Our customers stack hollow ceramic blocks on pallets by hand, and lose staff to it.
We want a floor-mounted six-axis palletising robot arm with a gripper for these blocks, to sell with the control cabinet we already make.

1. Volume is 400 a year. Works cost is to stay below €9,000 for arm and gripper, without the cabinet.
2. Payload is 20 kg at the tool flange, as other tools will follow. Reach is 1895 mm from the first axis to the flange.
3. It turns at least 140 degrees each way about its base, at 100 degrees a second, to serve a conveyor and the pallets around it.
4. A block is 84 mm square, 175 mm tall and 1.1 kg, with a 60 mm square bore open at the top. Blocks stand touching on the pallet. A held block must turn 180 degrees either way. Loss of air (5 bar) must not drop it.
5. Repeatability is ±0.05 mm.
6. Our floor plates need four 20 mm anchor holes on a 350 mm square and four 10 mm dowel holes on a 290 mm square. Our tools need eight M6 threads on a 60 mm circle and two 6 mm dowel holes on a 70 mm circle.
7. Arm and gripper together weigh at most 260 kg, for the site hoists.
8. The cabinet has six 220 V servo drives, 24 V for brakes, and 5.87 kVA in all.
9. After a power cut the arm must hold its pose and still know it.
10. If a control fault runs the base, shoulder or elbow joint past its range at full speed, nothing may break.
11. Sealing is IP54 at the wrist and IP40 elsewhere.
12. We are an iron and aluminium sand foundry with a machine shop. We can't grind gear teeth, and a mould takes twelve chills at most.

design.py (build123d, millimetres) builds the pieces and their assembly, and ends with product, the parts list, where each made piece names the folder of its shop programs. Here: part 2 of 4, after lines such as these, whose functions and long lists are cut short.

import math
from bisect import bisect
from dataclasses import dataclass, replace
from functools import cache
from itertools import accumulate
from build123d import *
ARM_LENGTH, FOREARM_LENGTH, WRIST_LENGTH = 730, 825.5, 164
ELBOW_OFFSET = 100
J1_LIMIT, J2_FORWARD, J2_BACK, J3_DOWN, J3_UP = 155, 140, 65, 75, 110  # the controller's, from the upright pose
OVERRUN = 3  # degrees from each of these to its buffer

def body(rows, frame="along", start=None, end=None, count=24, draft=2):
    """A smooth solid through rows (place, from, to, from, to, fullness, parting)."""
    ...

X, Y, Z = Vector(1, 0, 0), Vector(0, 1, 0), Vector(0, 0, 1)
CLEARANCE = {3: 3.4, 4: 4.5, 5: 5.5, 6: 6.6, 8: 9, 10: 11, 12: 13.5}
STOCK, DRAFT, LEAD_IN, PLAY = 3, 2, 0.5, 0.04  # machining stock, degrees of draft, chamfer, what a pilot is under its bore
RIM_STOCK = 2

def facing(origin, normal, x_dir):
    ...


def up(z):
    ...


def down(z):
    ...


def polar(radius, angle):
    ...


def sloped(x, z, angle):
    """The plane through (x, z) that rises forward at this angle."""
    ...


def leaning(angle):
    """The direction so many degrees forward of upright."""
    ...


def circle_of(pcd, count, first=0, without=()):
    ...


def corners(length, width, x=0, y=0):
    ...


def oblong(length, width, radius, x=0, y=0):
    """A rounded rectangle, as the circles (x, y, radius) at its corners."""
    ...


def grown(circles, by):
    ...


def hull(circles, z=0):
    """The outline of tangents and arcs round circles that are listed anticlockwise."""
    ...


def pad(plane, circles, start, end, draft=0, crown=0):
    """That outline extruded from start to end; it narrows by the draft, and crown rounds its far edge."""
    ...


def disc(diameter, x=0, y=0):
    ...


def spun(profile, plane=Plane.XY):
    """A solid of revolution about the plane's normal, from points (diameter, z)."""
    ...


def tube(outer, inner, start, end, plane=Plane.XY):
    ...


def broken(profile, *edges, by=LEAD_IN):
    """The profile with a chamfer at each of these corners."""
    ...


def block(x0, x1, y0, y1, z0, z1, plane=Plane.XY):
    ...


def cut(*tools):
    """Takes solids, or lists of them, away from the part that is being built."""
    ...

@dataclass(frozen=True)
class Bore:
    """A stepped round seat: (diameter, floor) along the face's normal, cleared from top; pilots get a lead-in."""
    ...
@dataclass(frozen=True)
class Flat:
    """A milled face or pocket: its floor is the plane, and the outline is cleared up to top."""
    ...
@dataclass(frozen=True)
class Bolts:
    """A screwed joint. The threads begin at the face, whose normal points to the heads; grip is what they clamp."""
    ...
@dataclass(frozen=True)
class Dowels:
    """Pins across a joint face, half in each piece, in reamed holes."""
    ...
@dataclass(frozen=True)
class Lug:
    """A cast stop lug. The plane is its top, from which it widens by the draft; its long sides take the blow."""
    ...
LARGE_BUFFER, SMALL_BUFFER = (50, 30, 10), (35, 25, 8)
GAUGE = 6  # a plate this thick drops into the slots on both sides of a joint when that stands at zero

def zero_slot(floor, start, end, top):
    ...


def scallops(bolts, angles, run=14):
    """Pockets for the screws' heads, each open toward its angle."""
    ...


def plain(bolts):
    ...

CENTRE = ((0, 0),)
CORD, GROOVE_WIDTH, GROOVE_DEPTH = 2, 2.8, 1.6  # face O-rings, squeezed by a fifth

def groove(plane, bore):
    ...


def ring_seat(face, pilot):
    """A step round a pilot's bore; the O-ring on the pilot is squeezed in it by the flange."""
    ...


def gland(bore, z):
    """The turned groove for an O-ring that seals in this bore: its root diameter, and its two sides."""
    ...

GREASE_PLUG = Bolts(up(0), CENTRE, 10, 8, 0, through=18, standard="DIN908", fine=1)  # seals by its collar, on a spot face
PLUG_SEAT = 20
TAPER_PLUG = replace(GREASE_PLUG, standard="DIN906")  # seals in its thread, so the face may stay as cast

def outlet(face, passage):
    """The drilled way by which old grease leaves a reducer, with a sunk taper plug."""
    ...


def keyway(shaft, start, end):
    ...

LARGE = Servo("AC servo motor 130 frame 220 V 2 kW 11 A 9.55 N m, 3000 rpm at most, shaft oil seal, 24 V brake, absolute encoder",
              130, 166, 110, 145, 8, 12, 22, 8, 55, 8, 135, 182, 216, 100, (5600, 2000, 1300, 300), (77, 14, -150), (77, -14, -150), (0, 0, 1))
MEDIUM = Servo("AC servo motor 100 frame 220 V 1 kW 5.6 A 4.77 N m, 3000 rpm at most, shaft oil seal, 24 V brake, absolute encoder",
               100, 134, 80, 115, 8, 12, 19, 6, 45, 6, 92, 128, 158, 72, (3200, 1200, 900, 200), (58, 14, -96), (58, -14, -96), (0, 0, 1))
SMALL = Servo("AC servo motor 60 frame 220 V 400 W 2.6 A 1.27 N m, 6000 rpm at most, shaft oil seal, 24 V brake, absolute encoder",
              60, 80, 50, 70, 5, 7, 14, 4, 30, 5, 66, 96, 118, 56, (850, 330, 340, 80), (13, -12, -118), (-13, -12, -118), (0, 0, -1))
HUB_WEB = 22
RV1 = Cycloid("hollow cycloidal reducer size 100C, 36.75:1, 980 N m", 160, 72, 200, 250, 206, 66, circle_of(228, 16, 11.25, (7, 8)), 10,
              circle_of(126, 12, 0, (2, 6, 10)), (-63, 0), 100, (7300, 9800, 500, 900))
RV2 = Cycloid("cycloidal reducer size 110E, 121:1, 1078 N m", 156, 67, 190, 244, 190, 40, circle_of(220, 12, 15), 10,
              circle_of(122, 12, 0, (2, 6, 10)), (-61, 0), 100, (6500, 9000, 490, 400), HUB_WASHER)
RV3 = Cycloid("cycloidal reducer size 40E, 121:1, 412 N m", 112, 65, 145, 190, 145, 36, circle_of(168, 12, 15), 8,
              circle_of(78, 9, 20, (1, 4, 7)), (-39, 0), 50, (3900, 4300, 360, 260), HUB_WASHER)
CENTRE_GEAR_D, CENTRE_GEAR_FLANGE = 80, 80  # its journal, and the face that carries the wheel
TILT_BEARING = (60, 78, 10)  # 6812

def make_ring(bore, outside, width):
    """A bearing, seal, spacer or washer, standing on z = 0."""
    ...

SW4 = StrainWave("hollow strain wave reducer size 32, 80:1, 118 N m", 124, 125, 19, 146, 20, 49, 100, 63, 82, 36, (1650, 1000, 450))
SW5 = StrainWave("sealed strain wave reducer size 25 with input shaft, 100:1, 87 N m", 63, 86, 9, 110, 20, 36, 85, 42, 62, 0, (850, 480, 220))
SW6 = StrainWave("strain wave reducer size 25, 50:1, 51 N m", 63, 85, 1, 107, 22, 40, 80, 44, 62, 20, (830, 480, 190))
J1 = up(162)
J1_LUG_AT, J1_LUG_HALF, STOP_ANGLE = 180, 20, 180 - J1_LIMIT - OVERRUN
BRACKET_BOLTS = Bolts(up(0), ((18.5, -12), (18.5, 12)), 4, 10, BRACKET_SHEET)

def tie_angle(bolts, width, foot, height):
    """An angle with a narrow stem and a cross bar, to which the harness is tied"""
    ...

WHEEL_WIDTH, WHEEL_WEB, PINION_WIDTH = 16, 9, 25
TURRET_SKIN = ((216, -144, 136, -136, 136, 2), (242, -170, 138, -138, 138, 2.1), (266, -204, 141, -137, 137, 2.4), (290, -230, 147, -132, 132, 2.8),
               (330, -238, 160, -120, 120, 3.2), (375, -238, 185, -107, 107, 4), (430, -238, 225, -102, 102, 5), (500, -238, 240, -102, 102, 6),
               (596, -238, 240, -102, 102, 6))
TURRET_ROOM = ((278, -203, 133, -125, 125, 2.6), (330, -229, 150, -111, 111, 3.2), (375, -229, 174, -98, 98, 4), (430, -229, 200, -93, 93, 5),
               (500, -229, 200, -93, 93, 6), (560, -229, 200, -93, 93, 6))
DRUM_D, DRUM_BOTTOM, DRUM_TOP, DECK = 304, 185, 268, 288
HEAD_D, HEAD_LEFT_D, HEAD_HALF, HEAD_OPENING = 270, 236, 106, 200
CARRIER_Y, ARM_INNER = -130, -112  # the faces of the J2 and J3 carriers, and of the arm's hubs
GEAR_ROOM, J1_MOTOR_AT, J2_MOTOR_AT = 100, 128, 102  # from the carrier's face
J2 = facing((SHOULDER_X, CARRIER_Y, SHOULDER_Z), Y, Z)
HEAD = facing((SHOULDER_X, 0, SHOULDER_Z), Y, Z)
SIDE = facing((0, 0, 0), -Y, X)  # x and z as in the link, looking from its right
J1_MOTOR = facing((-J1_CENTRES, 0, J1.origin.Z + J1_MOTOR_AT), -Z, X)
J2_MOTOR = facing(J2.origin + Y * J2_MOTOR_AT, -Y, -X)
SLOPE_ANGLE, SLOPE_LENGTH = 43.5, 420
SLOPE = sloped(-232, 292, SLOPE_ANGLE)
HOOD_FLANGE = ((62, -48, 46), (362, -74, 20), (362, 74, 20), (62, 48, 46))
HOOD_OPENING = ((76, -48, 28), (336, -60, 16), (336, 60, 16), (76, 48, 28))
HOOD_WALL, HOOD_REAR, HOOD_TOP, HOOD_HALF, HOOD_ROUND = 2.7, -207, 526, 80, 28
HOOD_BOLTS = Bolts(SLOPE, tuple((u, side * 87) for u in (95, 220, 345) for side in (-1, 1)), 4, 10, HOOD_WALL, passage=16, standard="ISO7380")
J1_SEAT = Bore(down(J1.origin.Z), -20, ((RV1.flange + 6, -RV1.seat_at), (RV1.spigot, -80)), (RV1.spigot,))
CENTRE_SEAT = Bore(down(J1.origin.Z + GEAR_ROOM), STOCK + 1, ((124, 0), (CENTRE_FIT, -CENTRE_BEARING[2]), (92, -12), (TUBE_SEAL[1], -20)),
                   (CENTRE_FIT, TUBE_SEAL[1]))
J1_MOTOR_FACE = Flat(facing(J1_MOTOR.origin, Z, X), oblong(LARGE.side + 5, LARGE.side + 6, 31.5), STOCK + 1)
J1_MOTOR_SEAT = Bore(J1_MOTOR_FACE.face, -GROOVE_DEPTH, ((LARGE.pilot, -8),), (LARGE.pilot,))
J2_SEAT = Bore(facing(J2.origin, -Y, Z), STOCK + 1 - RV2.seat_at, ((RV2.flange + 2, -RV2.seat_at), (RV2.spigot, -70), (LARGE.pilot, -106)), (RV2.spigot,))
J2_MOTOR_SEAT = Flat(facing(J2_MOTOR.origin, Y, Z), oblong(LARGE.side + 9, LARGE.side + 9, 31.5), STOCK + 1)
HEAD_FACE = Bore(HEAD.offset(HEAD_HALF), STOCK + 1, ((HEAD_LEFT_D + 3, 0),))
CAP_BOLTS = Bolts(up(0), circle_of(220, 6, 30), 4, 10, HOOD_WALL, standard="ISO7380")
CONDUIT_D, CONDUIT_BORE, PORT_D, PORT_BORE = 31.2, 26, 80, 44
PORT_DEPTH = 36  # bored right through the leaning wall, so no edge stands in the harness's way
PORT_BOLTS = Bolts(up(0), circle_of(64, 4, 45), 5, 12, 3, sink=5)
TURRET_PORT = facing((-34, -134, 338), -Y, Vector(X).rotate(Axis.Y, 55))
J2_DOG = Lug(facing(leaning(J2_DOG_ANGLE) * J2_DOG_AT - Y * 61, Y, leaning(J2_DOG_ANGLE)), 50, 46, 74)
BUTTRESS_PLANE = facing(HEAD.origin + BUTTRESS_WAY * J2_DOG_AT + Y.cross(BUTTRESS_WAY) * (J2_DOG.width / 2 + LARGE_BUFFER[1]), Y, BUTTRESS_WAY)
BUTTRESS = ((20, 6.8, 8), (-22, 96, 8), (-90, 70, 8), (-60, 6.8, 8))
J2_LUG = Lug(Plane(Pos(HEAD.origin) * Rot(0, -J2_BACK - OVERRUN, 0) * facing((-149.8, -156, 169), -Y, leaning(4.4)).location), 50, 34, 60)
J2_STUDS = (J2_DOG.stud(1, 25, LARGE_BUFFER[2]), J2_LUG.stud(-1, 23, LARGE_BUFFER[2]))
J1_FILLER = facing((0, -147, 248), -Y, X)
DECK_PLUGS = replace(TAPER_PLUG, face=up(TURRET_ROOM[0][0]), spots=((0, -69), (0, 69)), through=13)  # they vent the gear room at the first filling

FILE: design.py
WEB_PLUGS = replace(TAPER_PLUG, face=J2_MOTOR_SEAT.face.offset(STOCK), spots=circle_of(154, 4), through=21)  # they close the fixture's holes
OUTLET_WAY = leaning(150)  # J2 and J3 are filled at the arm's hubs, and the old grease leaves behind the reducer, between two case screws
J2_OUTLET = outlet(facing(HEAD.origin - Y * 57 + OUTLET_WAY * 134, OUTLET_WAY, Y), 51)
TURRET_RING_SEATS = tuple(ring_seat(flat.face, LARGE.pilot) for flat in (J1_MOTOR_FACE, J2_MOTOR_SEAT))
TURRET_ZEROS = (zero_slot(facing((0, 0, DRUM_BOTTOM + GAUGE), -Z, Y), 140, 157, GAUGE + 1),
                zero_slot(facing(HEAD.origin + Y * (GAUGE - HEAD_HALF), -Y, X), 120, 137, GAUGE + 1))
TURRET_BRACKET = facing((-8, 35, DECK), Z, Y)
SPACER_AT = CENTRE_GEAR_FLANGE + WHEEL_WEB
BEARING_SPACER = broken(((CENTRE_GEAR_D + 0.2, SPACER_AT), (87, SPACER_AT), (87, GEAR_ROOM - 0.2), (CENTRE_GEAR_D + 0.2, GEAR_ROOM - 0.2)), 1, 2, 3)


def make_bearing_spacer():
    """Stands on the J1 wheel and keeps the centre bearing's inner ring up"""
    with BuildPart() as spacer:
        add(spun(BEARING_SPACER))
    return spacer.part


def port_seat(plane):
    return Bore(plane, STOCK + 1, ((PORT_D + 8, 0), (PORT_BORE, -PORT_DEPTH)), (PORT_BORE,))


def spot_face(plane, diameter, top=STOCK + 1):
    return Bore(plane, top, ((diameter, 0),))


@cache
def turret_skin():
    with BuildPart() as skin:
        add(body(TURRET_SKIN, "upright"))
        cut(block(-100, 700, -200, 200, 0, 400, SLOPE) - turret_roof())
        cut(block(SLOPE_LENGTH, 800, -200, 200, -150, 400, SLOPE) - turret_roof())
        add(turret_drum())
        add(spun(((0, -HEAD_HALF), (HEAD_D - 6, -HEAD_HALF), (HEAD_D, 0), (HEAD_LEFT_D, HEAD_HALF + STOCK), (0, HEAD_HALF + STOCK)), HEAD))
        add([pad(SIDE, oblong(70, 44, 5, J1_LUG_AT - 10, 209), 0, side * J1_LUG_HALF, DRAFT) for side in (-1, 1)])  # the lug that meets the J1 buffers
        add([pad(TURRET_PORT, disc(PORT_D + 10), -40, STOCK, 6), J2_LUG.solid()])
        add([pad(BUTTRESS_PLANE, BUTTRESS, 0, end, 1.5, crown=4) for end in (2 - HEAD_HALF, 12)])
        cut(pad(TURRET_PORT, disc(PORT_BORE - 4), STOCK, -24, DRAFT))
    return skin.part


def turret_roof():
    """Stock on the sloping face, with its draft from the parting."""
    ridge = [Wire.make_polygon([(-50, y, -200), (SLOPE_LENGTH + h + 1, y, -200), (SLOPE_LENGTH + h + 1, y, h), (-50, y, h)]) for y, h in ((-150, 1), (0, 5), (150, 1))]
    return SLOPE.location * Solid.make_loft(ridge, ruled=True)


def turret_drum():
    """The skirt over the J1 reducer; its lower edge is drafted, and faced later."""
    with BuildPart() as drum:
        with BuildSketch(Plane.XZ) as half:
            Polygon((0, DRUM_BOTTOM - 8), (DRUM_D / 2, DRUM_BOTTOM - 8), (DRUM_D / 2, DRUM_TOP - 6), (110, DRUM_TOP + 22), (0, DRUM_TOP + 22), align=None)
            fillet(half.vertices().sort_by_distance((DRUM_D / 2, DRUM_TOP, 0))[0], 16)
        revolve(axis=Axis.Z)
        with BuildSketch(Plane.YZ):
            Polygon((-160, DRUM_BOTTOM - 1), (-160, 150), (160, 150), (160, DRUM_BOTTOM - 1), (0, DRUM_BOTTOM - 5), align=None)
        extrude(amount=160, both=True, mode=Mode.SUBTRACT)
    return drum.part


@cache
def turret_room():
    """One core for the motor well, the shoulder barrel and the opening under the hood."""
    web = J2_MOTOR.origin.Y + STOCK
    with BuildPart() as room:
        add(body(TURRET_ROOM, "upright", count=14))
        cut(tube(HEAD_D - 8, 0, -130, web - 22, HEAD), pad(TURRET_PORT, disc(PORT_D + 6), -24, 0), J2_LUG.backing(14, 76))
        add(spun(((0, web - 22), (HEAD_D - 30, web - 22), (HEAD_D - 19, web - 12), (HEAD_D - 18, 0), (HEAD_LEFT_D - 11, 84), (HEAD_OPENING, 90),
                  (HEAD_OPENING, HEAD_HALF + STOCK), (HEAD_OPENING - 4, HEAD_HALF + 40), (0, HEAD_HALF + 40)), HEAD))
        cut(pad(HEAD, disc(206), web - 23, web, 25), block(-100, 700, -200, 200, -13, 400, SLOPE))
        add(pad(SLOPE, HOOD_OPENING, -22, 30))
        cut(pad(J1_MOTOR_FACE.face, grown(J1_MOTOR_FACE.circles, -1), -20, STOCK))
        cut(pad(Plane.XY, oblong(112, 114, 24, -2, 3), 270, DECK))
        add(tube(LARGE.pilot - 6, 0, web - WEB_PLUGS.through, web, HEAD))
    return room.part


def gear_room():
    """The core under the deck: reducer seat and grease room."""
    low, seat, top = DRUM_BOTTOM - 35, J1.origin.Z + RV1.seat_at - STOCK, J1.origin.Z + GEAR_ROOM
    pinion_room = spun(((0, -STOCK), (104, -STOCK), (104, 5), (56, 5), (56, 59), (38, 59), (38, 70), (0, 70)), J1_MOTOR)
    return spun(((0, low), (RV1.flange + 16, low), (RV1.flange + 16, seat - 4), (RV1.flange + 8, seat), (RV1.spigot - 6, seat), (RV1.spigot - 6, 238),
                 (264, 238), (274, 244), (274, top - 6), (256, top + 3), (130, top + 3), (120, top - STOCK), (94, top - STOCK), (94, top + 7), (74, top + 7),
                 (74, top + 17), (68, top + 17), (68, DECK), (0, DECK))).fuse(pinion_room)


def shoulder_hollow():
    """What the sand leaves free of the J2 reducer's seat."""
    return spun(((0, 10), (RV2.flange + 6, 10), (RV2.flange + 4, RV2.seat_at - STOCK), (RV2.spigot - 5, RV2.seat_at - STOCK), (RV2.spigot - 7, 67), (172, 67),
                 (170, 84), (0, 84)), J2)


def make_turret():
    with BuildPart() as turret:
        add(turret_skin())
        cut(turret_room(), gear_room(), shoulder_hollow())
        cut(block(-100, SLOPE_LENGTH + 70, -200, 200, 0, 60, SLOPE), block(-200, 200, -200, 200, 150, DRUM_BOTTOM))
        cut([f.solid() for f in (J1_SEAT, CENTRE_SEAT, J1_MOTOR_FACE, J2_SEAT, HEAD_FACE, port_seat(TURRET_PORT), spot_face(J1_FILLER, PLUG_SEAT, 8), *TURRET_ZEROS)])
        cut(J2_MOTOR_SEAT.solid())
        cut([f.solid() for f in TURRET_RING_SEATS])
        cut(J1_MOTOR_SEAT.solid())
        cut(RV1.case_bolts.on(J1).tapped(), RV2.case_bolts.on(J2).tapped(), J1_MOTOR_BOLTS.tapped(), J2_MOTOR_BOLTS.tapped(), HOOD_BOLTS.tapped(),
            CAP_BOLTS.on(HEAD_FACE.face).tapped(), PORT_BOLTS.on(TURRET_PORT).tapped(), J2_STUDS[1].tapped(), BRACKET_BOLTS.on(TURRET_BRACKET).tapped(),
            DECK_PLUGS.tapped(), WEB_PLUGS.tapped(), GREASE_PLUG.on(J1_FILLER).tapped(), J2_OUTLET.tapped())
    return turret.part


J1_MOTOR_BOLTS = LARGE.bolts(25).on(J1_MOTOR)
J2_MOTOR_BOLTS = LARGE.bolts(25, through=18).on(J2_MOTOR)


def hood_form(inset):
    """The hood's outside, or with an inset its inside, reaching down past the sloping face."""
    with BuildPart() as form:
        with BuildSketch(SIDE):
            Polygon((HOOD_REAR + inset, 150), (250, 150), (250, HOOD_TOP + 30 - inset), (HOOD_REAR + inset, HOOD_TOP - inset), align=None)
        extrude(amount=150, both=True)
        for side in (-1, 1):
            split(bisect_by=Plane(SLOPE.origin + Y * side * (HOOD_HALF - inset), z_dir=Y * side + SLOPE.z_dir * 0.055), keep=Keep.BOTTOM)
        fillet([e for e in form.edges() if e.center().X < 200 and e.center().Z > 200], HOOD_ROUND - inset)
    return form.part


def make_motor_hood():
    with BuildPart() as hood:
        add(hood_form(0))
        split(bisect_by=SLOPE, keep=Keep.TOP)
        add(pad(SLOPE, HOOD_FLANGE, 0, HOOD_WALL))
        cut(hood_form(HOOD_WALL), HOOD_BOLTS.cleared())
    return hood.part


def shoulder_cap_form(inset):
    return pad(Plane.XY, disc(HEAD_OPENING + 6 - 2 * inset), 0, 92 - inset, 5, crown=42 - inset)


def make_shoulder_cap():
    with BuildPart() as cap:
        with BuildSketch():
            Circle(HEAD_LEFT_D / 2 - 1)
        extrude(amount=HOOD_WALL)
        add(shoulder_cap_form(0))
        cut(shoulder_cap_form(HOOD_WALL), CAP_BOLTS.cleared())
    return cap.part


PORT_THREAD, PORT_PITCH, PORT_THICK = 36, 1.5, 8
PORT_FLANGE = broken(((PORT_THREAD, -4), (PORT_BORE - 0.1, -4), (PORT_BORE - 0.1, 0), (PORT_D, 0), (PORT_D, PORT_THICK), (PORT_THREAD, PORT_THICK)), 1, 4)
BEND_NECK, BEND_RADIUS, BEND_ANGLE, BEND_SOCKET = 20, 36, 70, 24
BEND_END = Pos(BEND_RADIUS, 0, BEND_NECK) * Rot(0, BEND_ANGLE, 0) * Pos(-BEND_RADIUS, 0, 0)


def make_conduit_flange():
    with BuildPart() as flange:
        add(spun(PORT_FLANGE))
        cut(PORT_BOLTS.cleared())
    return flange.part


def make_conduit_bend():
    with BuildPart() as bend:
        with BuildSketch(up(BEND_NECK)):
            Circle(19)
            Circle(CONDUIT_BORE / 2 + 1, mode=Mode.SUBTRACT)
        revolve(axis=Axis((BEND_RADIUS, 0, BEND_NECK), Y), revolution_arc=BEND_ANGLE)
        add(spun(((CONDUIT_BORE + 2, -11), (PORT_THREAD, -11), (PORT_THREAD, 0), (46, 0), (46, 8), (40, 10), (40, BEND_NECK), (CONDUIT_BORE + 2, BEND_NECK))))
        add(spun(broken(((CONDUIT_D, 0), (44, 0), (44, BEND_SOCKET), (CONDUIT_D, BEND_SOCKET)), 1, 2, 3, by=1.5), Plane(BEND_END)))
    return bend.part


# ---------------------------------------------------------------- upper arm
ARM_PARTING, ARM_FULL, SCOOP_FLOOR = -136, (5, 4), -155
ARM_SKIN = tuple((*row, ARM_FULL, ARM_PARTING) for row in (
    (-122, -122, 122, -180, -115), (50, -116, 112, -203, -115), (120, -106, 94, -222, -116), (220, -99, 73, -227, -117), (400, -95, 57, -227, -118),
    (540, -91, 60, -226, -117), (615, -89, 69, -221, -116), (680, -90, 84, -196, -115), (822, -92, 92, -174, -115)))
ARM_ROOM = tuple((*row, ARM_FULL, ARM_PARTING - 8) for row in (
    (134, -93, 78, -212, -126), (220, -90, 64, -218, -126), (400, -86, 48, -218, -127), (540, -82, 51, -217, -126), (592, -80, 55, -212, -126)))
ARM_J2, ARM_J3 = (facing((0, CARRIER_Y, z), Y, Z) for z in (0, ARM_LENGTH))
SCOOP = facing((0, SCOOP_FLOOR, 0), -Y, Z)
SCOOPS = (((0, 0, 84), (72, 0, 44)), ((ARM_LENGTH - 80, 0, 42), (ARM_LENGTH, 0, 56)))
ARM_WINDOWS = ((107, 58, 12, 49, 8), (ARM_LENGTH - 117, 72, 28, 54, 20))  # z, width, corner, height, crown
ARM_SEATS = tuple(Bore(j, ARM_INNER - CARRIER_Y + STOCK + 1, ((r.hub + 44, ARM_INNER - CARRIER_Y), (r.hub, 0), (r.bore, -6)), (r.hub,))
                  for j, r in ((ARM_J2, RV2), (ARM_J3, RV3)))
HUB_PLUGS = tuple(facing(j.origin - Y * HUB_WEB, -Y, Z) for j in (ARM_J2, ARM_J3))
HOLDER, HOLDER_AXIS = (16, 60, 48), 27
HOLDER_FACE = Flat(facing((0, CARRIER_Y - HUB_WEB, 86), -Y, Z), oblong(HOLDER[0] + 6, HOLDER[1] + 6, 7), STOCK + 1)
HOLDER_BOLTS = Bolts(up(0), ((0, -24), (0, 24)), 5, 50, HOLDER[2] - 7, sink=7)
J3_DOG_AT = 121  # a buffer on each side of this dog meets a lug of the elbow
J3_DOG = Lug(facing((0, -75, ARM_LENGTH - J3_DOG_AT), Y, -Z), 32, 36, 46)
J3_STUDS = tuple(J3_DOG.stud(side, 20, SMALL_BUFFER[2]) for side in (-1, 1))
ARM_ZEROS = (zero_slot(facing((0, -126, 0), Y, X), 105, 126, 13), zero_slot(J3_DOG.top.offset(-5), -20, 20, 6))
LENS, LENS_FLOOR = (340, 64), facing((-17, -224.5, 375), -Y, Z)  # the sunk panel along the outer face


@cache
def arm_skin():
    with BuildPart() as skin:
        add(body(ARM_SKIN, "upright", (122, "z"), (92, "z"), count=48))
        add([pad(j, disc(r.hub + 40), 2, ARM_INNER - CARRIER_Y + STOCK, 10) for j, r in ((ARM_J2, RV2), (ARM_J3, RV3))])
        add([J2_DOG.solid(), J3_DOG.solid()])
        cut([pad(SCOOP, scoop, 0, 90, -8) for scoop in SCOOPS], [pad(j, disc(r.hub - 8), STOCK, 25, -3) for j, r in ((ARM_J2, RV2), (ARM_J3, RV3))])
        add([pad(SCOOP, ((*polar(22, a), 5), (*polar(74, a), 5)), -1, 4, 15) for a in (60, 180, 300)])  # three ribs between the bolts
        with BuildSketch(LENS_FLOOR) as lens:
            with BuildLine():
                for side in (-1, 1):
                    ThreePointArc((-LENS[0] / 2 - 12, 0), (0, side * LENS[1] / 2), (LENS[0] / 2 + 12, 0))
            make_face()
            fillet(lens.vertices(), 6)
        extrude(amount=4, taper=-30, mode=Mode.SUBTRACT)
    return skin.part


def arm_windows():
    """The ways from each scoop into the hollow, through which the core is held."""
    return [pad(SCOOP, oblong(86, width, corner, z), 0, high, 4, crown=crown) for z, width, corner, high, crown in ARM_WINDOWS]


def arm_room():
    return body(ARM_ROOM, "upright", count=10).cut(J2_DOG.backing(14, 79)).fuse(*arm_windows(), pad(SCOOP, oblong(80, 70, 28, ARM_LENGTH - 124), -27, 1))


def make_upper_arm():
    with BuildPart() as arm:
        add(arm_skin())
        cut(arm_room())
        cut([f.solid() for f in (*ARM_SEATS, *ARM_ZEROS, HOLDER_FACE, *(spot_face(p, PLUG_SEAT) for p in HUB_PLUGS))])
        for joint, r in ((ARM_J2, RV2), (ARM_J3, RV3)):
            cut(r.carrier_bolts.on(joint).cleared(), r.dowel.clocked().on(joint).holes())
        cut(*(GREASE_PLUG.on(p).tapped() for p in HUB_PLUGS), HOLDER_BOLTS.on(HOLDER_FACE.face).tapped(), *(stud.tapped() for stud in (J2_STUDS[0], *J3_STUDS)))
    return arm.part


def make_conduit_holder():
    """Hinged on one side, so that the conduit is laid in before the screws shut it."""
    with BuildPart() as holder:
        add(pad(Plane.XY, oblong(*HOLDER[:2], 4), 0, HOLDER[2]))
        cut(tube(CONDUIT_D, 0, -10, 10, facing((0, 0, HOLDER_AXIS), X, Y)), block(-10, 10, 0, HOLDER[1], HOLDER_AXIS - 0.1, HOLDER_AXIS + 0.1), HOLDER_BOLTS.cleared())
    return holder.part


# ---------------------------------------------------------------- belt stages: HTD 5M, 15 wide
BELT_PITCH, BELT_WIDTH, BELT_BACK, PITCH_LINE = 5, 15, 1.7, 0.57
SMALL_TEETH, LARGE_TEETH = 30, 40
J4_CENTRES, J5_CENTRES = 74.6, 150  # for belts 325 and 450 long
PULLEY_WIDTH, PULLEY_END, GROOVE_D, TOOTH_DEPTH, RIM_SHEET = 16.5, SMALL.reach + 0.5, 3.2, 2.2, 1.5
HOLLOW_SHAFT, PULLEY_HUB, HUB_D, TIP_RADIUS = 45, 11, 68, 0.5
RIM_BOLT = SMALL.end_bolt(12, 0.5 + RIM_SHEET, "ISO7380")
SET_SCREW = Bolts(up(0), CENTRE, 5, 10, 10 - (HUB_D - HOLLOW_SHAFT + 0.02) / 2, through=12, standard="ISO4026")
SET_SCREW_FACES = tuple(facing((*polar(HUB_D / 2, a), -PULLEY_HUB / 2), polar(1, a), Z) for a in (120, 240))


def pulley_d(teeth):
    return round(teeth * BELT_PITCH / math.pi - 2 * PITCH_LINE, 2)


def pulley_profile(teeth):
    d, start = pulley_d(teeth), PULLEY_END - PULLEY_WIDTH
    if teeth == LARGE_TEETH:
        return broken(((HOLLOW_SHAFT, -PULLEY_HUB), (HUB_D, -PULLEY_HUB), (HUB_D, 0), (d, 0), (d, PULLEY_WIDTH), (HOLLOW_SHAFT, PULLEY_WIDTH)), 0, 1)
    return broken(((SMALL.shaft, SMALL.shoulder), (24, SMALL.shoulder), (24, start - 2), (d + 6, start - 2), (d + 6, start), (d, start), (d, PULLEY_END),
                   (SMALL.shaft, PULLEY_END)), 0, 1)


def tip_centre(teeth):
    """The centre of the round that leads the belt's tooth into the groove on +x."""
    y = GROOVE_D / 2 + TIP_RADIUS
    return Vector(math.sqrt((pulley_d(teeth) / 2 - TIP_RADIUS) ** 2 - y ** 2), y)


@cache
def make_pulley(teeth):
    profile = pulley_profile(teeth)
    top = max(z for d, z in profile)
    centre, root, half = tip_centre(teeth), pulley_d(teeth) / 2 - TOOTH_DEPTH, GROOVE_D / 2
    crest = centre + centre.normalized() * TIP_RADIUS
    with BuildSketch() as gap:
        with BuildLine():
            RadiusArc((root, 0), (root + half, half), half)
            Line((root + half, half), (centre.X, half))
            RadiusArc((centre.X, half), crest, -TIP_RADIUS)
            Polyline(crest, crest + X, (crest.X + 1, 0))
            mirror(about=Plane.XZ)
        make_face()
    with BuildPart() as pulley:
        add(spun(profile))
        with BuildSketch(up(top)), PolarLocations(0, teeth):
            add(gap.sketch)
        extrude(amount=-PULLEY_WIDTH, mode=Mode.SUBTRACT)
        cut(keyway(HOLLOW_SHAFT if teeth == LARGE_TEETH else SMALL.shaft, -PULLEY_HUB, top))
        if teeth == LARGE_TEETH:
            cut(*(SET_SCREW.on(face).tapped() for face in SET_SCREW_FACES))
    return pulley.part


def make_pulley_30():
    return make_pulley(SMALL_TEETH)


def make_pulley_40():
    return make_pulley(LARGE_TEETH)


def make_pulley_rim():
    """The outer flange of a pulley, and the washer of its end screw."""
    return make_ring(CLEARANCE[SMALL.end_screw], 52, RIM_SHEET)


def make_belt(driven, driver, centres):
    """The belt's back; its teeth lie in the pulleys' grooves"""
    wheels = ((0, 0, pulley_d(driven) / 2 + 0.02), (centres, 0, pulley_d(driver) / 2 + 0.02))
    with BuildPart() as belt:
        add(pad(Plane.XY, grown(wheels, BELT_BACK), 0, BELT_WIDTH))
        cut(pad(Plane.XY, wheels, 0, BELT_WIDTH))
    return belt.part


# ---------------------------------------------------------------- elbow
# Rows: x, z from and to, y from and to, fullness.
ELBOW_SKIN = ((-134, 84, 122, -34, 34, 2.6), (-124, 68, 168, -56, 56, 2.8), (-103, 45, 208, -73, 73, 3), (-60, 10, 252, -88, 88, 3.2),
              (0, -30, 276, -94, 94, 3.2), (60, -38, 274, -94, 94, 3.2), (130, -10, 256, -91, 91, 3.2), (212, 12, 230, -86, 86, 3.2))
ELBOW_ROOM = ((-127, 90, 120, -29, 29, 2.6), (-118, 73, 164, -51, 51, 2.8), (-98, 51, 204, -67, 67, 3), (-57, 18, 246, -81, 81, 3.2),
              (0, -20, 269, -87, 87, 3.2), (60, -30, 267, -87, 87, 3.2), (130, -2, 248, -84, 84, 3.2), (187, 14, 230, -80, 80, 3.2))
BARREL_D, BARREL_LEFT_D, BARREL_LEFT, BARREL_OPENING = 198, 168, 96, 140
ELBOW_FRONT, FOREARM_ROOT = 205, 281
J3_MOTOR_AT, J4_MOTOR_AT = 82, 112  # from the reducer's output face
J3 = facing((0, CARRIER_Y, 0), Y, Z)
BARREL = facing((0, 0, 0), Y, Z)
J3_MOTOR = facing(J3.origin + Y * J3_MOTOR_AT, -Y, Z)
J3_MOTOR_BOLTS = MEDIUM.bolts(25, through=14).on(J3_MOTOR)
J3_SEAT = Bore(facing(J3.origin, -Y, Z), -30, ((BARREL_D + 2, -RV3.seat_at), (RV3.spigot, -68), (MEDIUM.pilot, -86)), (RV3.spigot,))
J3_MOTOR_SEAT = Flat(facing(J3_MOTOR.origin, Y, Z), disc(MEDIUM.diagonal + 1), STOCK + 1)
BARREL_FACE = Bore(BARREL.offset(BARREL_LEFT), STOCK + 1, ((BARREL_LEFT_D + 8, 0),))
J3_CAP_WALL = 2.8  # what is left of 3 mm sheet after the shallow draw
J3_CAP_BOLTS = Bolts(up(0), circle_of(154, 4, 45), 4, 10, J3_CAP_WALL, standard="ISO7380")
COVER_ANGLE, PAD_ANGLE = 45, -14
COVER_PLANE = sloped(-134, 80, COVER_ANGLE)
COVER_BOLTS = Bolts(COVER_PLANE, ((62, -61), (62, 61), (232, -52), (232, 52)), 5, 20, 10, sink=50)
ON_ITS_RIM, COVER_HOLES = COVER_PLANE.location.inverse(), replace(COVER_BOLTS, face=up(0))
COVER_SCALLOPS = scallops(COVER_HOLES, (-110, 110, -50, 50), 24)
PAD_PLANE = sloped(84, 274, PAD_ANGLE)
PAD_ROWS = ((0, 100), (70, 50))
PAD_THREADS = Bolts(PAD_PLANE, tuple((x, side * width / 2) for x, width in PAD_ROWS for side in (-1, 1)), 8, 0, 0, deep=12)
PAD_FACE = Flat(PAD_PLANE, oblong(124, 160, 11, 35), 6)
PAD_DEPTH = 24
AIR_PORT = Bolts(PAD_PLANE, CENTRE, 10, 8, 1, through=PAD_DEPTH, fine=1)  # M10 x 1 taper fittings: they seal in the thread, and stand off the face
ELBOW_PORT = facing((30, -110, 172), -Y, Vector(X).rotate(Axis.Y, 108))
J3_LUG_WIDTH, J3_LUG_TIE = 26, 22  # each lug's backing runs on into the ring that carries the reducer
J3_LUG_AT = J3_DOG.width / 2 + SMALL_BUFFER[1] + J3_LUG_WIDTH / 2 + 1.3  # with the draft of dog and lug
J3_LUGS = tuple(Lug(Plane(Rot(0, -side * (limit + OVERRUN), 0) * facing((side * J3_LUG_AT, -110, -J3_DOG_AT), -Y, Z).location), J3_DOG.length, J3_LUG_WIDTH, 55)
                for side, limit in ((1, J3_DOWN), (-1, J3_UP)))
J3_OUTLET = outlet(facing(OUTLET_WAY * 98.5 - Y * 63, OUTLET_WAY, Y), 28)
J3_RING_SEAT = ring_seat(J3_MOTOR_SEAT.face, MEDIUM.pilot)
ELBOW_ZERO = zero_slot(facing((0, -70, 0), -Y, -Z), 92, 102, 11)
J4 = facing((FOREARM_ROOT, 0, ELBOW_OFFSET), -X, Z)
CASE = facing((ELBOW_FRONT, 0, ELBOW_OFFSET), X, Z)  # the joint between elbow housing and gear case
FRONT_OPENING = ((0, 0, 48), (50, -43, 12), (97, -43, 12), (97, 43, 12), (50, 43, 12))
CASE_PLATE, CASE_RING_D, CASE_RING_END = 15, 160, 72
CASE_SKIN = ((-STOCK, -88, 131, -86, 86, 3.2), (6, -87, 129, -85, 85, 3.2), (CASE_PLATE, -85, 125, -84, 84, 3.2))
CASE_SEAT_AT = FOREARM_ROOT - ELBOW_FRONT - SW4.seat_at
CASE_SEAT = Bore(up(0), CASE_RING_END + STOCK + 1, ((CASE_RING_D + 8, CASE_RING_END), (SW4.flange + 1, CASE_SEAT_AT), (SW4.spigot, -0.5)), (SW4.spigot,))
CASE_ZERO = zero_slot(up(CASE_RING_END - GAUGE), 70, 85, GAUGE + 1)
CASE_BOLTS = Bolts(up(0), ((75, -68), (75, 68), (117, -26), (117, 26)), 6, 20, 9, sink=7)
CASE_DOWELS = Dowels(up(0), ((55, -70), (55, 70)), 6, 16, 9)
J4_SHORT_BOLTS = Bolts(down(SW4.seat_at), circle_of(136, 12, 15, range(3, 9)), 5, 40, SW4.seat_at - SW4.flange_at, through=13)
J4_LONG_BOLTS = Bolts(down(FOREARM_ROOT - ELBOW_FRONT), circle_of(136, 12, 105, range(6, 12)), 5, 65, FOREARM_ROOT - ELBOW_FRONT - SW4.flange_at)
J4_MOTOR = facing((J4_CENTRES, 0, J4_MOTOR_AT), -Z, X)
J4_PULLEY_AT = J4_MOTOR_AT - PULLEY_END
PLATE_THICK, SLOT_TRAVEL = 6, 4
SPACER = (5.5, 10, J4_MOTOR_AT - PLATE_THICK - (FOREARM_ROOT - ELBOW_FRONT))
J4_PLATE_SLOTS = corners(36, 84)
J4_PLATE_BOLTS = Bolts(down(0), tuple((x + J4_CENTRES, y) for x, y in J4_PLATE_SLOTS), 5, 45, SPACER[2] + PLATE_THICK + 1)
J4_BRACKET = facing((-56, 0, 0), -Z, X)  # on the motor plate


def accessory_pads():
    """Two lens-shaped bosses, whose tops are drafted from the parting and faced later."""
    ridge = [Wire.make_polygon([(-30, y, -PAD_DEPTH), (100, y, -PAD_DEPTH), (100, y, h), (-30, y, h)]) for y, h in ((-70, 2), (0, 4.5), (70, 2))]
    roof = PAD_PLANE.location * Solid.make_loft(ridge, ruled=True)
    return [(pad(PAD_PLANE, ((x, -width / 2, 11), (x + 1, 0, 14), (x, width / 2, 11), (x - 1, 0, 14)), -PAD_DEPTH - 1, 6) & roof).solid() for x, width in PAD_ROWS]


@cache
def elbow_skin():
    right = J3.origin.Y + RV3.seat_at - STOCK
    with BuildPart() as skin:
        add(body(ELBOW_SKIN, "edgewise"))
        cut(drafted_stock(COVER_PLANE), drafted_stock(CASE))
        add(spun(((0, right), (BARREL_D - 4, right), (BARREL_D, 0), (BARREL_LEFT_D, BARREL_LEFT + STOCK), (0, BARREL_LEFT + STOCK)), BARREL))
        add([pad(ELBOW_PORT, disc(PORT_D + 8), -32, STOCK, 5), *(lug.solid() for lug in J3_LUGS), *accessory_pads()])
    return skin.part


def drafted_stock(plane, half=120):
    """All that lies beyond a face's stock, which is drafted from the parting."""
    vee = Face(Wire.make_polygon([(-150, -half, 1.5), (-150, 0, 5), (-150, half, 1.5), (-150, half, 120), (-150, -half, 120)]))
    return plane.location * Solid.extrude(vee, (480, 0, 0))


def cover_bosses(start, end, draft=0):
    return [pad(COVER_PLANE, ((x, y, 9), (x + (x - 150) / 5, y * 1.5, 14)), start, end, draft) for x, y in COVER_BOLTS.spots]


@cache
def elbow_room():
    web = J3_MOTOR.origin.Y + STOCK
    with BuildPart() as room:
        add(body(ELBOW_ROOM, "edgewise", count=18))
        cut(tube(BARREL_D + 14, 0, -100, web - 8, BARREL), tube(BARREL_LEFT_D, 0, 78, 100, BARREL), accessory_pads(), cover_bosses(-20, 8))
        cut(pad(ELBOW_PORT, disc(PORT_D), -28, 0), [lug.backing(margin, depth, J3_LUG_TIE) for lug, margin, depth in zip(J3_LUGS, (8, 3), (48, 54))])
        add(spun(((0, web - 8), (BARREL_D - 26, web - 8), (BARREL_D - 17, web - 2), (BARREL_D - 15, 0), (BARREL_LEFT_D - 7, 72), (BARREL_OPENING, 80),
                  (BARREL_OPENING, BARREL_LEFT + STOCK), (BARREL_OPENING - 3, BARREL_LEFT + 35), (0, BARREL_LEFT + 35)), BARREL))
        cut(pad(BARREL, disc(160), web - 9, web, 30))
        add(pad(CASE, FRONT_OPENING, -25, 35))
    return room.part


def elbow_hollow():
    """What the sand leaves free of the J3 reducer's seat."""
    return spun(((0, 20), (BARREL_D - 3, 20), (BARREL_D - 6, RV3.seat_at - STOCK + 0.5), (RV3.spigot - 5, RV3.seat_at - STOCK + 0.5), (RV3.spigot - 7, 65),
                 (MEDIUM.pilot - 5, 65), (MEDIUM.pilot - 7, J3_MOTOR_AT + STOCK), (0, J3_MOTOR_AT + STOCK)), J3)

def make_elbow_housing():
    with BuildPart() as elbow:
        add(elbow_skin())
        cut(elbow_room(), elbow_hollow())
        cut(block(-50, 330, -120, 120, 0, 20, COVER_PLANE), block(-120, 160, -120, 120, 0, 20, CASE))
        cut([f.solid() for f in (J3_SEAT, BARREL_FACE, PAD_FACE, port_seat(ELBOW_PORT), ELBOW_ZERO)])
        cut(J3_MOTOR_SEAT.solid())
        cut(J3_RING_SEAT.solid())
        cut(RV3.case_bolts.on(J3).tapped(), J3_MOTOR_BOLTS.tapped(), J3_CAP_BOLTS.on(BARREL_FACE.face).tapped(), COVER_BOLTS.tapped(), PAD_THREADS.tapped(),
            AIR_PORT.tapped(), PORT_BOLTS.on(ELBOW_PORT).tapped(), J3_OUTLET.tapped(), CASE_BOLTS.on(CASE).tapped(), J4_LONG_BOLTS.on(J4).tapped(),
            CASE_DOWELS.on(CASE).holes())
    return elbow.part


def elbow_cover_skin():
    return ON_ITS_RIM * body(ELBOW_SKIN, "edgewise").split(COVER_PLANE.offset(-RIM_STOCK))


def elbow_cover_room():
    return ON_ITS_RIM * body(ELBOW_ROOM, "edgewise", count=18).split(COVER_PLANE.offset(-RIM_STOCK)).cut(*cover_bosses(-5, 80, -3))


def make_elbow_cover():
    with BuildPart() as cover:
        add(elbow_cover_skin())
        cut(elbow_cover_room())
        split(bisect_by=Plane.XY, keep=Keep.TOP)
        cut(plain(COVER_HOLES).cleared(), [s.solid() for s in COVER_SCALLOPS])
    return cover.part


def elbow_cap_form(inset):
    return pad(Plane.XY, disc(BARREL_OPENING - 2.6 * inset), 0, 22 - inset, 40, crown=24 - inset)


def make_elbow_cap():
    with BuildPart() as cap:
        with BuildSketch():
            Circle(BARREL_LEFT_D / 2)
        extrude(amount=J3_CAP_WALL)
        add(elbow_cap_form(0))
        cut(elbow_cap_form(J3_CAP_WALL), J3_CAP_BOLTS.cleared())
    return cap.part


def gear_case_skin():
    with BuildPart() as casting:
        add(facing((0, 0, 0), X, Z).location * body(CASE_SKIN, "edgewise", count=4))
        add(pad(Plane.XY, disc(CASE_RING_D + 3), CASE_PLATE - 1, CASE_RING_END + STOCK, 1.5))
    return casting.part


def gear_case_room():
    seat, end = CASE_SEAT_AT + STOCK, CASE_RING_END + STOCK
    return spun(((0, end + 20), (SW4.flange - 8, end + 20), (SW4.flange - 4, end), (SW4.flange - 7, seat), (SW4.spigot - 5, seat), (SW4.spigot - 8, -STOCK), (0, -STOCK)))


def make_j4_gear_case():
    with BuildPart() as case:
        add(gear_case_skin())
        cut(gear_case_room())
        split(bisect_by=Plane.XY, keep=Keep.TOP)
        cut(CASE_SEAT.solid(), CASE_ZERO.solid())
        cut(CASE_BOLTS.cleared(), CASE_DOWELS.clocked().holes(), J4_PLATE_BOLTS.tapped(), J4_SHORT_BOLTS.on(J4_IN_CASE).tapped(), J4_LONG_BOLTS.on(J4_IN_CASE).cleared())
        cut(THREAD_RELIEFS.cleared())
    return case.part


J4_IN_CASE = down(FOREARM_ROOT - ELBOW_FRONT)
THREAD_RELIEFS = replace(J4_SHORT_BOLTS, face=up(0), grip=CASE_SEAT_AT - J4_SHORT_BOLTS.through)
PLATE_MOTOR_BOLTS = SMALL.bolts(12, through=PLATE_THICK)
PLATE_BRACKET_BOLTS = replace(BRACKET_BOLTS, through=PLATE_THICK).on(J4_BRACKET)
PLATE_PILOT = SMALL.pilot + 0.3


def motor_plate(circles, slots):
    """A plate on the motor's flange, with slots along x to tension the belt."""
    with BuildPart() as plate:
        add(pad(Plane.XY, circles, 0, PLATE_THICK))
        with BuildSketch():
            Circle(PLATE_PILOT / 2)
            with Locations(*slots):
                SlotCenterToCenter(SLOT_TRAVEL, 6)
        extrude(amount=PLATE_THICK, mode=Mode.SUBTRACT)
        cut(PLATE_MOTOR_BOLTS.tapped())
    return plate.part


def make_j4_motor_plate():
    with BuildPart() as plate:
        add(motor_plate(((24, -44, 8), (24, 44, 8), (-24, 44, 8), (-50, 16, 6), (-50, -16, 6), (-24, -44, 8)), J4_PLATE_SLOTS))
        cut(PLATE_BRACKET_BOLTS.tapped())
    return plate.part


J4_TUBE = broken(((28, -3), (52, -3), (52, 0), (33, 0), (33, 102), (28, 102)), 0, 4, 5, by=0.8)


def make_j4_cable_tube():
    """Keeps the wrist leads off the fast hollow shaft; its collar lies between forearm and reducer."""
    with BuildPart() as guard:
        add(spun(J4_TUBE))
    return guard.part


AIR_ELBOW_HEIGHT, AIR_ELBOW_REACH = 12, 18


def make_air_elbow():
    """A swivelling push-in elbow for 6 mm hose."""
    outlet = facing((0, 0, AIR_ELBOW_HEIGHT), X, Y)
    with BuildPart() as fitting:
        add([tube(AIR_PORT.size, 0, -AIR_PORT.length, 0), pad(Plane.XY, disc(14), 0, AIR_ELBOW_HEIGHT + 7, crown=1), tube(11, 0, 0, AIR_ELBOW_REACH, outlet)])
        cut(tube(5, 0, -AIR_PORT.length, AIR_ELBOW_HEIGHT + 3))
        cut(tube(4, 0, 0, AIR_ELBOW_REACH, outlet))
    return fitting.part


# ---------------------------------------------------------------- forearm and fork
# Rows: x, y from and to, z from and to, fullness.
FOREARM_SKIN = ((294, -76, 76, -76, 76, 2), (312, -65, 65, -65, 65, 2), (335, -54, 54, -54, 54, 2), (360, -50, 50, -50, 50, 2), (450, -47, 47, -47, 47, 2),
                (520, -45, 45, -45, 45, 2), (552, -50, 54, -49, 49, 2.3), (580, -72, 86, -56, 56, 3.4), (610, -89, 107, -61, 61, 5.2),
                (662, -91, 109, -66, 66, 6), (750, -91, 109, -72, 72, 6), (901.5, -91, 109, -76, 76, 6))
FOREARM_ROOM = ((300, -38, 38, -38, 38, 2), (360, -42, 42, -42, 42, 2), (450, -40, 40, -40, 40, 2), (520, -38, 38, -38, 38, 2), (555, -43, 46, -42, 42, 2.3),
                (585, -60, 60, -48, 48, 3.4), (620, -66, 62, -53, 53, 5), (712, -66, 62, -60, 60, 6))
FORK_LEFT, FORK_RIGHT, FORK_GAP, FORK_THROAT = 96, -78, 55, 724
ROOT_FLANGE = (FOREARM_ROOT - 3, 298)
FOREARM_J4 = facing((FOREARM_ROOT, 0, 0), -X, Z)
FOREARM_BOLTS = Bolts(down(0), (*circle_of(113, 4, -10), *circle_of(113, 4, 10)), 5, 25, ROOT_FLANGE[1] - FOREARM_ROOT)
ROOT_POCKETS = tuple(Flat(facing(X * ROOT_FLANGE[1] + side * 51, side, X), oblong(70, 43, 6.5, 35), 30) for side in (Z, -Z, -Y, Y))
FOREARM_DOWEL = Dowels(down(0), (polar(54, 45),), 6, 16, 9)
ROOT_SEAT = Bore(FOREARM_J4, 10, ((CASE_RING_D + 8, 3), (SW4.hub, 0), (52.5, -3.1)), (SW4.hub,))
J5_OUTPUT_Y, J5_MOTOR_AT = 46, 32
J5 = facing((FOREARM_LENGTH, J5_OUTPUT_Y, 0), Y, -X)
J5_MOTOR = facing((J5_CENTRES, 0, J5_MOTOR_AT), Z, X)
J5_CASE_BOLTS = Bolts(up(SW5.flange_at), circle_of(99, 8, 22.5), 5, 25, SW5.seat_at - SW5.flange_at, through=12)
J5_PLATE_SLOTS = ((42, -10), (42, 10), (-42, 15), (-42, -15))
J5_PLATE_BOLTS = Bolts(up(0), J5_PLATE_SLOTS, 5, 16, PLATE_THICK + 1, standard="ISO7380").on(J5_MOTOR)
FORK_SIDES = (facing((FOREARM_LENGTH, FORK_LEFT, 0), Y, -X), facing((FOREARM_LENGTH, FORK_RIGHT, 0), -Y, -X))
FORK_COVER, COVER_HEIGHT, COVER_RIM, COVER_WALL = ((0, 0, 68), (162, 0, 57)), 22, 11, 4
GASKET, GASKET_FITTED = 1.5, 1.25  # the wrist is sealed to IP54
FORK_BOLTS = Bolts(up(0), (*(polar(62, a) for a in (90, 150, 210, 270)), (90, -56), (90, 56), (188, -44), (188, 44)), 4, 16, 8, sink=COVER_HEIGHT - 8)
FORK_SCALLOPS = scallops(FORK_BOLTS, (90, 150, 210, 270, -90, 90, -60, 60))
J5_SEAT = Bore(J5, FORK_LEFT - J5_OUTPUT_Y, ((SW5.flange + 2, SW5.flange_at), (SW5.nose, 5)), (SW5.nose,))
J5_PLATE_FACE = Flat(Plane(J5.location * J5_MOTOR.location), ((12, 0, 44), (-42, 24, 12), (-42, -24, 12)), STOCK + 1)
J5_WINDOW = Flat(J5_PLATE_FACE.face.offset(-24), oblong(68, 64, 7), 24)
FLOAT = 0.3  # the reducer locates the tilt body, so the far bearing slides this much each way
RIGHT_FLOOR = FORK_SIDES[1].offset(2 * FLOAT - 10)
TILT_BEARING_SEAT = Bore(RIGHT_FLOOR, STOCK + 1, ((104, 0), (TILT_BEARING[1], -18)), (TILT_BEARING[1],))  # bored through, in line with the reducer's seat
RETAINER_BOLTS = Bolts(up(0), circle_of(90, 4, 45), 4, 10, 2, through=14, standard="ISO7380")
CLIP_PLACE = facing((645, -50, 24), -Y, X)  # on a tab behind the motor: the clip ends the twist of J4 and begins that of J5
CLIP_SEAT = spot_face(CLIP_PLACE, 22)
CLIP_BOLT = Bolts(up(0), CENTRE, 4, 10, 2, through=8)
CLIP_BORE, CLIP_HEIGHT = 10, 9
FOREARM_ZEROS = (zero_slot(FOREARM_J4.offset(3 - GAUGE), 71, 85, GAUGE + 1), zero_slot(facing((FOREARM_LENGTH, 1 - FORK_GAP, 0), -Y, X), 71.5, 81, 25))


@cache
def forearm_skin():
    with BuildPart() as skin:
        add(body(FOREARM_SKIN, end=(76, "y"), count=48))
        add(tube(CASE_RING_D, 0, FOREARM_ROOT - ROOT_FLANGE[1], 9, FOREARM_J4))
        cut(drafted_stock(facing((ROOT_FLANGE[0], 0, 0), -X, Y)), [drafted_stock(side) for side in FORK_SIDES])
        cut(Solid.make_loft([hull(grown(FORK_SLOT, g), z) for z, g in ((-90, 2.4), (0, 0), (90, 2.4))], ruled=True))
    return skin.part


FORK_SLOT = oblong(300, 2 * FORK_GAP, 12, FORK_THROAT + 147)


@cache
def forearm_room():
    """One core through the tube and out of both sides of the fork."""
    pocket = grown(FORK_COVER, -COVER_RIM)
    with BuildPart() as room:
        add(body(FOREARM_ROOM, count=20))
        add(tube(44, 0, -30, 45, FOREARM_J4))
        add(pad(FORK_SIDES[1], oblong(84, 76, 26, 162), -30, 0))
        add(pad(FORK_SIDES[1], pocket, STOCK - 10, 30))
        add(pad(J5_PLATE_FACE.face, grown(J5_WINDOW.circles, -STOCK), -30, 10))
        add(pad(FORK_SIDES[0], pocket, J5_OUTPUT_Y + J5_MOTOR_AT + STOCK - FORK_LEFT, 30))
        add(tube(SW5.flange - 4, 0, SW5.flange_at + STOCK, 45, J5))
        cut(pad(CLIP_PLACE, ((0, 0, 8), (0, 40, 12)), -CLIP_BOLT.through, STOCK))
    return room.part


def make_forearm():
    with BuildPart() as forearm:
        add(forearm_skin())
        cut(forearm_room())
        cut([block(-100, 300, -100, 100, 0, 20, side) for side in FORK_SIDES], ROOT_SEAT.solid())
        cut([f.solid() for f in (*ROOT_POCKETS, J5_SEAT, J5_PLATE_FACE, TILT_BEARING_SEAT, CLIP_SEAT, *FOREARM_ZEROS)])
        cut(J5_WINDOW.solid(), FOREARM_BOLTS.on(FOREARM_J4).cleared(), FOREARM_DOWEL.clocked().on(FOREARM_J4).holes(), J5_CASE_BOLTS.on(J5).tapped(),
            J5_PLATE_BOLTS.on(J5).tapped(), RETAINER_BOLTS.on(RIGHT_FLOOR).tapped(), CLIP_BOLT.on(CLIP_PLACE).tapped(), *(FORK_BOLTS.on(s).tapped() for s in FORK_SIDES))
    return forearm.part


def fork_cover_skin():
    return pad(Plane.XY, grown(FORK_COVER, 0.2), -RIM_STOCK, COVER_HEIGHT, 6, crown=12)


def fork_cover_room():
    return pad(Plane.XY, grown(FORK_COVER, -COVER_RIM - 1), -RIM_STOCK, COVER_HEIGHT - COVER_WALL, 4, crown=4)


@cache
def make_fork_cover():
    with BuildPart() as cover:
        add(fork_cover_skin())
        cut(fork_cover_room())
        split(bisect_by=Plane.XY, keep=Keep.TOP)
        cut(plain(FORK_BOLTS).cleared(), [s.solid() for s in FORK_SCALLOPS])
    return cover.part


def gasket(outside, inside, bolts):
    with BuildPart() as sheet:
        add(pad(Plane.XY, outside, 0, GASKET))
        cut(pad(Plane.XY, inside, 0, GASKET), plain(bolts).cleared())
    return sheet.part


@cache
def make_fork_gasket():
    return gasket(grown(FORK_COVER, -0.5), grown(FORK_COVER, -COVER_RIM), FORK_BOLTS)


def make_j5_motor_plate():
    """Its seat lets it go 2.5 mm toward the elbow, more than its slots do."""
    return motor_plate(((43, -10, 9), (43, 10, 9), (25, 25, 7), (-42, 22, 10), (-42, -22, 10), (25, -25, 7)), J5_PLATE_SLOTS)


def make_bearing_retainer():
    with BuildPart() as retainer:
        add(make_ring(72, 102, RETAINER_BOLTS.grip))
        cut(RETAINER_BOLTS.cleared())
    return retainer.part


def make_cable_clip():
    eye = facing((0, -12, CLIP_HEIGHT), X, Y)
    with BuildPart() as clip:
        add([block(-5, 5, -13, 5, 0, CLIP_BOLT.grip), block(-5, 5, -13, -11, 0, CLIP_HEIGHT), tube(CLIP_BORE + 3, 0, -5, 5, eye)])
        cut(tube(CLIP_BORE, 0, -5, 5, eye), CLIP_BOLT.cleared())
    return clip.part


# ---------------------------------------------------------------- tilt body and flange
TILT_SKIN = ((-54, -49, 47, -44, 44, 5), (0, -51, 51, -49, 49, 4), (45, -52, 52, -52, 52, 2.8), (78, -53.5, 53.5, -54, 54, 2), (102, -53.5, 53.5, -54, 54, 2))
TILT_ROOM = ((-85, -42, 34, -35, 35, 3.5), (-45, -42, 34, -35, 35, 3.5), (-15, -44, 34, -39, 39, 5), (30, -44, 34, -41, 41, 4.5), (60, -42, 39, -41, 41, 3),
             (80, -40.5, 40.5, -40.5, 40.5, 2.1), (135, -40, 40, -40, 40, 2))
TILT_HALF, TILT_REAR, TILT_FRONT = 53, -48, 96
FLANGE_D, FLANGE_THICK, J6_MOTOR_AT = 84, 20, 64
TILT_J5 = facing((0, J5_OUTPUT_Y, 0), Y, -X)
J6 = facing((WRIST_LENGTH - FLANGE_THICK, 0, 0), -X, Z)
ADAPTER_AT, ADAPTER_SPIGOT = J6.origin.X - TILT_FRONT, 86
J5_OUTPUT_BOLTS = Bolts(down(0), circle_of(46, 8, 22.5), 6, 16, 6, sink=12)
J5_OUTPUT_SEAT = Bore(TILT_J5, 11, ((92, TILT_HALF - J5_OUTPUT_Y), (SW5.hub, 0)), (SW5.hub,))
J5_DOWEL, J6_DOWEL = (Dowels(down(0), (spot,), 4, 10, 6) for spot in ((23, 0), polar(14.5, 22.5)))
TILT_DATUM = Bore(facing(TILT_J5.origin, -Y, -X), 15, ((24, -1),))  # bored with the trunnion's seat; the output seat is centred on it
TILT_ZERO = zero_slot(facing((0, -49.5, 0), -Y, X), 66, TILT_FRONT + 4, 5)  # for J5 and for J6
TRUNNION_FIT, TRUNNION_COLLAR = 62, 5 + FLOAT
TRUNNION_SHANK, TRUNNION_JOURNAL, TRUNNION_END = TRUNNION_FIT + 0.09, TILT_BEARING[0] + 0.01, TRUNNION_COLLAR + TILT_BEARING[2]  # both ground; 0.06 is left at 70 C
TRUNNION_SEAT = Bore(facing((0, -TILT_HALF, 0), -Y, -X), STOCK + 1, ((92, 0), (TRUNNION_FIT, -7), (58, -22)), (TRUNNION_FIT,))
TRUNNION = broken(((52, -7), (TRUNNION_SHANK, -7), (TRUNNION_SHANK, 0), (65, 0), (65, TRUNNION_COLLAR), (TRUNNION_JOURNAL, TRUNNION_COLLAR),
                   (TRUNNION_JOURNAL, TRUNNION_END), (52, TRUNNION_END)), 0, 1, 6, 7, by=0.8)
NOSE_SEAT = Bore(facing((TILT_FRONT, 0, 0), X, Y), 7, ((116, 0), (ADAPTER_SPIGOT, -26)), (ADAPTER_SPIGOT,))
J6_CASE_BOLTS = Bolts(down(ADAPTER_AT), circle_of(96, 8, 22.5), 5, 35, ADAPTER_AT - SW6.flange_at)
J6_END_BOLT = SMALL.end_bolt(12, 3)
J6_MOTOR_BOLTS = SMALL.bolts(16).on(down(J6_MOTOR_AT))
# Four O-rings close J6: on the flange's pilot, round the reducer's spigot, under the motor, and in the tilt body's nose
ADAPTER_RING_AT, FLANGE_RING_AT, J6_MOTOR_RING, FLANGE_PILOT = ADAPTER_AT + 4, -FLANGE_THICK - 4.5, SMALL.pilot + 4, 8
ADAPTER = broken(((SW6.spigot, SW6.seat_at + GROOVE_DEPTH), (SW6.spigot + 2 * GROOVE_WIDTH, SW6.seat_at + GROOVE_DEPTH), (SW6.spigot + 2 * GROOVE_WIDTH, SW6.seat_at),
                  (SW6.flange, SW6.seat_at), (SW6.flange, ADAPTER_AT), (ADAPTER_SPIGOT - PLAY, ADAPTER_AT), (ADAPTER_SPIGOT - PLAY, J6_MOTOR_AT),
                  (SMALL.pilot, J6_MOTOR_AT), (SMALL.pilot, SW6.end_at + 0.5), (SW6.spigot, SW6.end_at + 0.5)), 0, 6, 7)
LEAD_BOLTS = Bolts(up(0), ((7.8, -4), (7.8, 4)), 3, 6, 1.5)
LEAD_BRACKET = (LEAD_BOLTS, 16, 11.2, 118)
LEAD_PLACE = facing((0, -SMALL.side / 2 - 0.8, J6_MOTOR_AT), Z, -Y)  # on the adapter, beside the motor
TILT_CAP_PLANE = facing((TILT_REAR, -1, 0), -X, Y)
TILT_CAP, TILT_CAP_INSIDE, TILT_CAP_HEIGHT = oblong(94, 87, 20), oblong(84, 76, 30), 32
TILT_CAP_BOLTS = Bolts(up(0), corners(74, 68), 4, 25, 17, sink=TILT_CAP_HEIGHT - 17)
TILT_CAP_SCALLOPS = scallops(TILT_CAP_BOLTS, (-45, 45, 135, 225))
FLANGE = broken(((0, -FLANGE_THICK - FLANGE_PILOT), (SW6.bore - PLAY, -FLANGE_THICK - FLANGE_PILOT), (SW6.bore - PLAY, -FLANGE_THICK), (FLANGE_D, -FLANGE_THICK),
                 (FLANGE_D, 0), (0, 0)), 1, 3, 4)
FLANGE_DOWEL = J6_DOWEL.clocked().on(down(-FLANGE_THICK))
FLANGE_ZERO = zero_slot(facing((0, 0, -12), Z, Y), 39, 46, 12)
FLANGE_BOLTS = Bolts(up(-FLANGE_THICK), circle_of(42, 8), 8, 20, 10, sink=10, deep=12)
TOOL_BOLTS = Bolts(up(0), circle_of(60, 8, 22.5), 6, 20, 10, deep=15, passage=17)
TOOL_DOWELS = Dowels(up(0), circle_of(70, 2))


@cache
def tilt_skin():
    with BuildPart() as skin:
        add(body(TILT_SKIN, count=10))
        add(tube(78, 0, -TILT_HALF - 6, TILT_HALF + 6, facing((0, 0, 0), Y, X)))
        cut([drafted_stock(facing((0, side * (TILT_HALF - 2), 0), side * Y, X)) for side in (-1, 1)])
        cut(drafted_stock(NOSE_SEAT.face), drafted_stock(TILT_CAP_PLANE))
    return skin.part


def tilt_room():
    return body(TILT_ROOM, count=16)


def make_tilt_body():
    with BuildPart() as tilt:
        add(tilt_skin())
        cut(tilt_room())
        cut(block(-60, 60, -60, 60, 0, 10, TILT_CAP_PLANE), [f.solid() for f in (J5_OUTPUT_SEAT, TRUNNION_SEAT, NOSE_SEAT)])
        cut(TILT_DATUM.solid(), TILT_ZERO.solid(), J5_DOWEL.clocked().on(TILT_J5).holes())
        cut(J5_OUTPUT_BOLTS.on(TILT_J5).cleared(), J6_CASE_BOLTS.on(J6).tapped(), TILT_CAP_BOLTS.on(TILT_CAP_PLANE).tapped())
    return tilt.part


def tilt_cap_skin():
    return pad(Plane.XY, TILT_CAP, -RIM_STOCK, TILT_CAP_HEIGHT, DRAFT, crown=14)


def tilt_cap_room():
    return pad(Plane.XY, TILT_CAP_INSIDE, -RIM_STOCK, TILT_CAP_HEIGHT - COVER_WALL, DRAFT, crown=10)


def make_tilt_cap():
    with BuildPart() as cap:
        add(tilt_cap_skin())
        cut(tilt_cap_room())
        split(bisect_by=Plane.XY, keep=Keep.TOP)
        cut(plain(TILT_CAP_BOLTS).cleared(), [s.solid() for s in TILT_CAP_SCALLOPS])
    return cap.part


def make_tilt_gasket():
    return gasket(TILT_CAP, TILT_CAP_INSIDE, TILT_CAP_BOLTS)


def make_trunnion():
    """Pressed into the tilt body; the J6 leads pass through it"""
    with BuildPart() as trunnion:
        add(spun(TRUNNION))
    return trunnion.part


def make_j6_adapter():
    with BuildPart() as adapter:
        add(spun(ADAPTER))
        cut(tube(ADAPTER_SPIGOT, *gland(ADAPTER_SPIGOT, ADAPTER_RING_AT)), groove(up(J6_MOTOR_AT), J6_MOTOR_RING))
        cut(J6_CASE_BOLTS.cleared(), J6_MOTOR_BOLTS.tapped(), LEAD_BOLTS.on(LEAD_PLACE).tapped())
    return adapter.part


def make_lead_bracket():
    return tie_angle(*LEAD_BRACKET)


def make_tool_flange():
    with BuildPart() as flange:
        add(spun(FLANGE))
        cut(tube(SW6.bore, *gland(SW6.bore, FLANGE_RING_AT)), FLANGE_ZERO.solid())
        cut(FLANGE_BOLTS.cleared(), TOOL_BOLTS.tapped(), TOOL_DOWELS.holes(), FLANGE_DOWEL.holes())
    return flange.part


# ---------------------------------------------------------------- block gripper
BAR_REACH, BAR_THICK = 190, TOOL_BOLTS.grip
BAR = ((0, 0, FLANGE_D / 2 + 2), (BAR_REACH + 10, 0, 26))
BAR_DOWELS = replace(TOOL_DOWELS.clocked(), reamed=8.5)  # reamed part way, so that the pins cannot drop out
GRIPPER, JAW_FACE = (64, 34, 58), 18
JAW_RESERVE, JAW_RELEASE = 1.5, 5.5  # of each jaw's 7 mm: left when the pads press on the block, and back to let it go
GRIPPER_PLACE = facing((BAR_REACH, 0, BAR_THICK), Z, X)
GRIPPER_BOLTS = Bolts(down(0), ((-18, 0), (18, 0)), 6, 20, BAR_THICK)
GRIPPER_PORT = Bolts(facing((GRIPPER[0] / 2, 0, 24), X, -Z), CENTRE, AIR_PORT.size, AIR_PORT.length, 0, deep=9, fine=AIR_PORT.fine)
FINGER, PAD_THICK, PAD_SQUEEZE = (8, 30, 70), 4, 0.1
FINGER_PAD = oblong(22, 18, 4, 56)  # rubber: the spring's 2 x 50 N at a friction of 0.6 hold five times the block's weight, with the air off
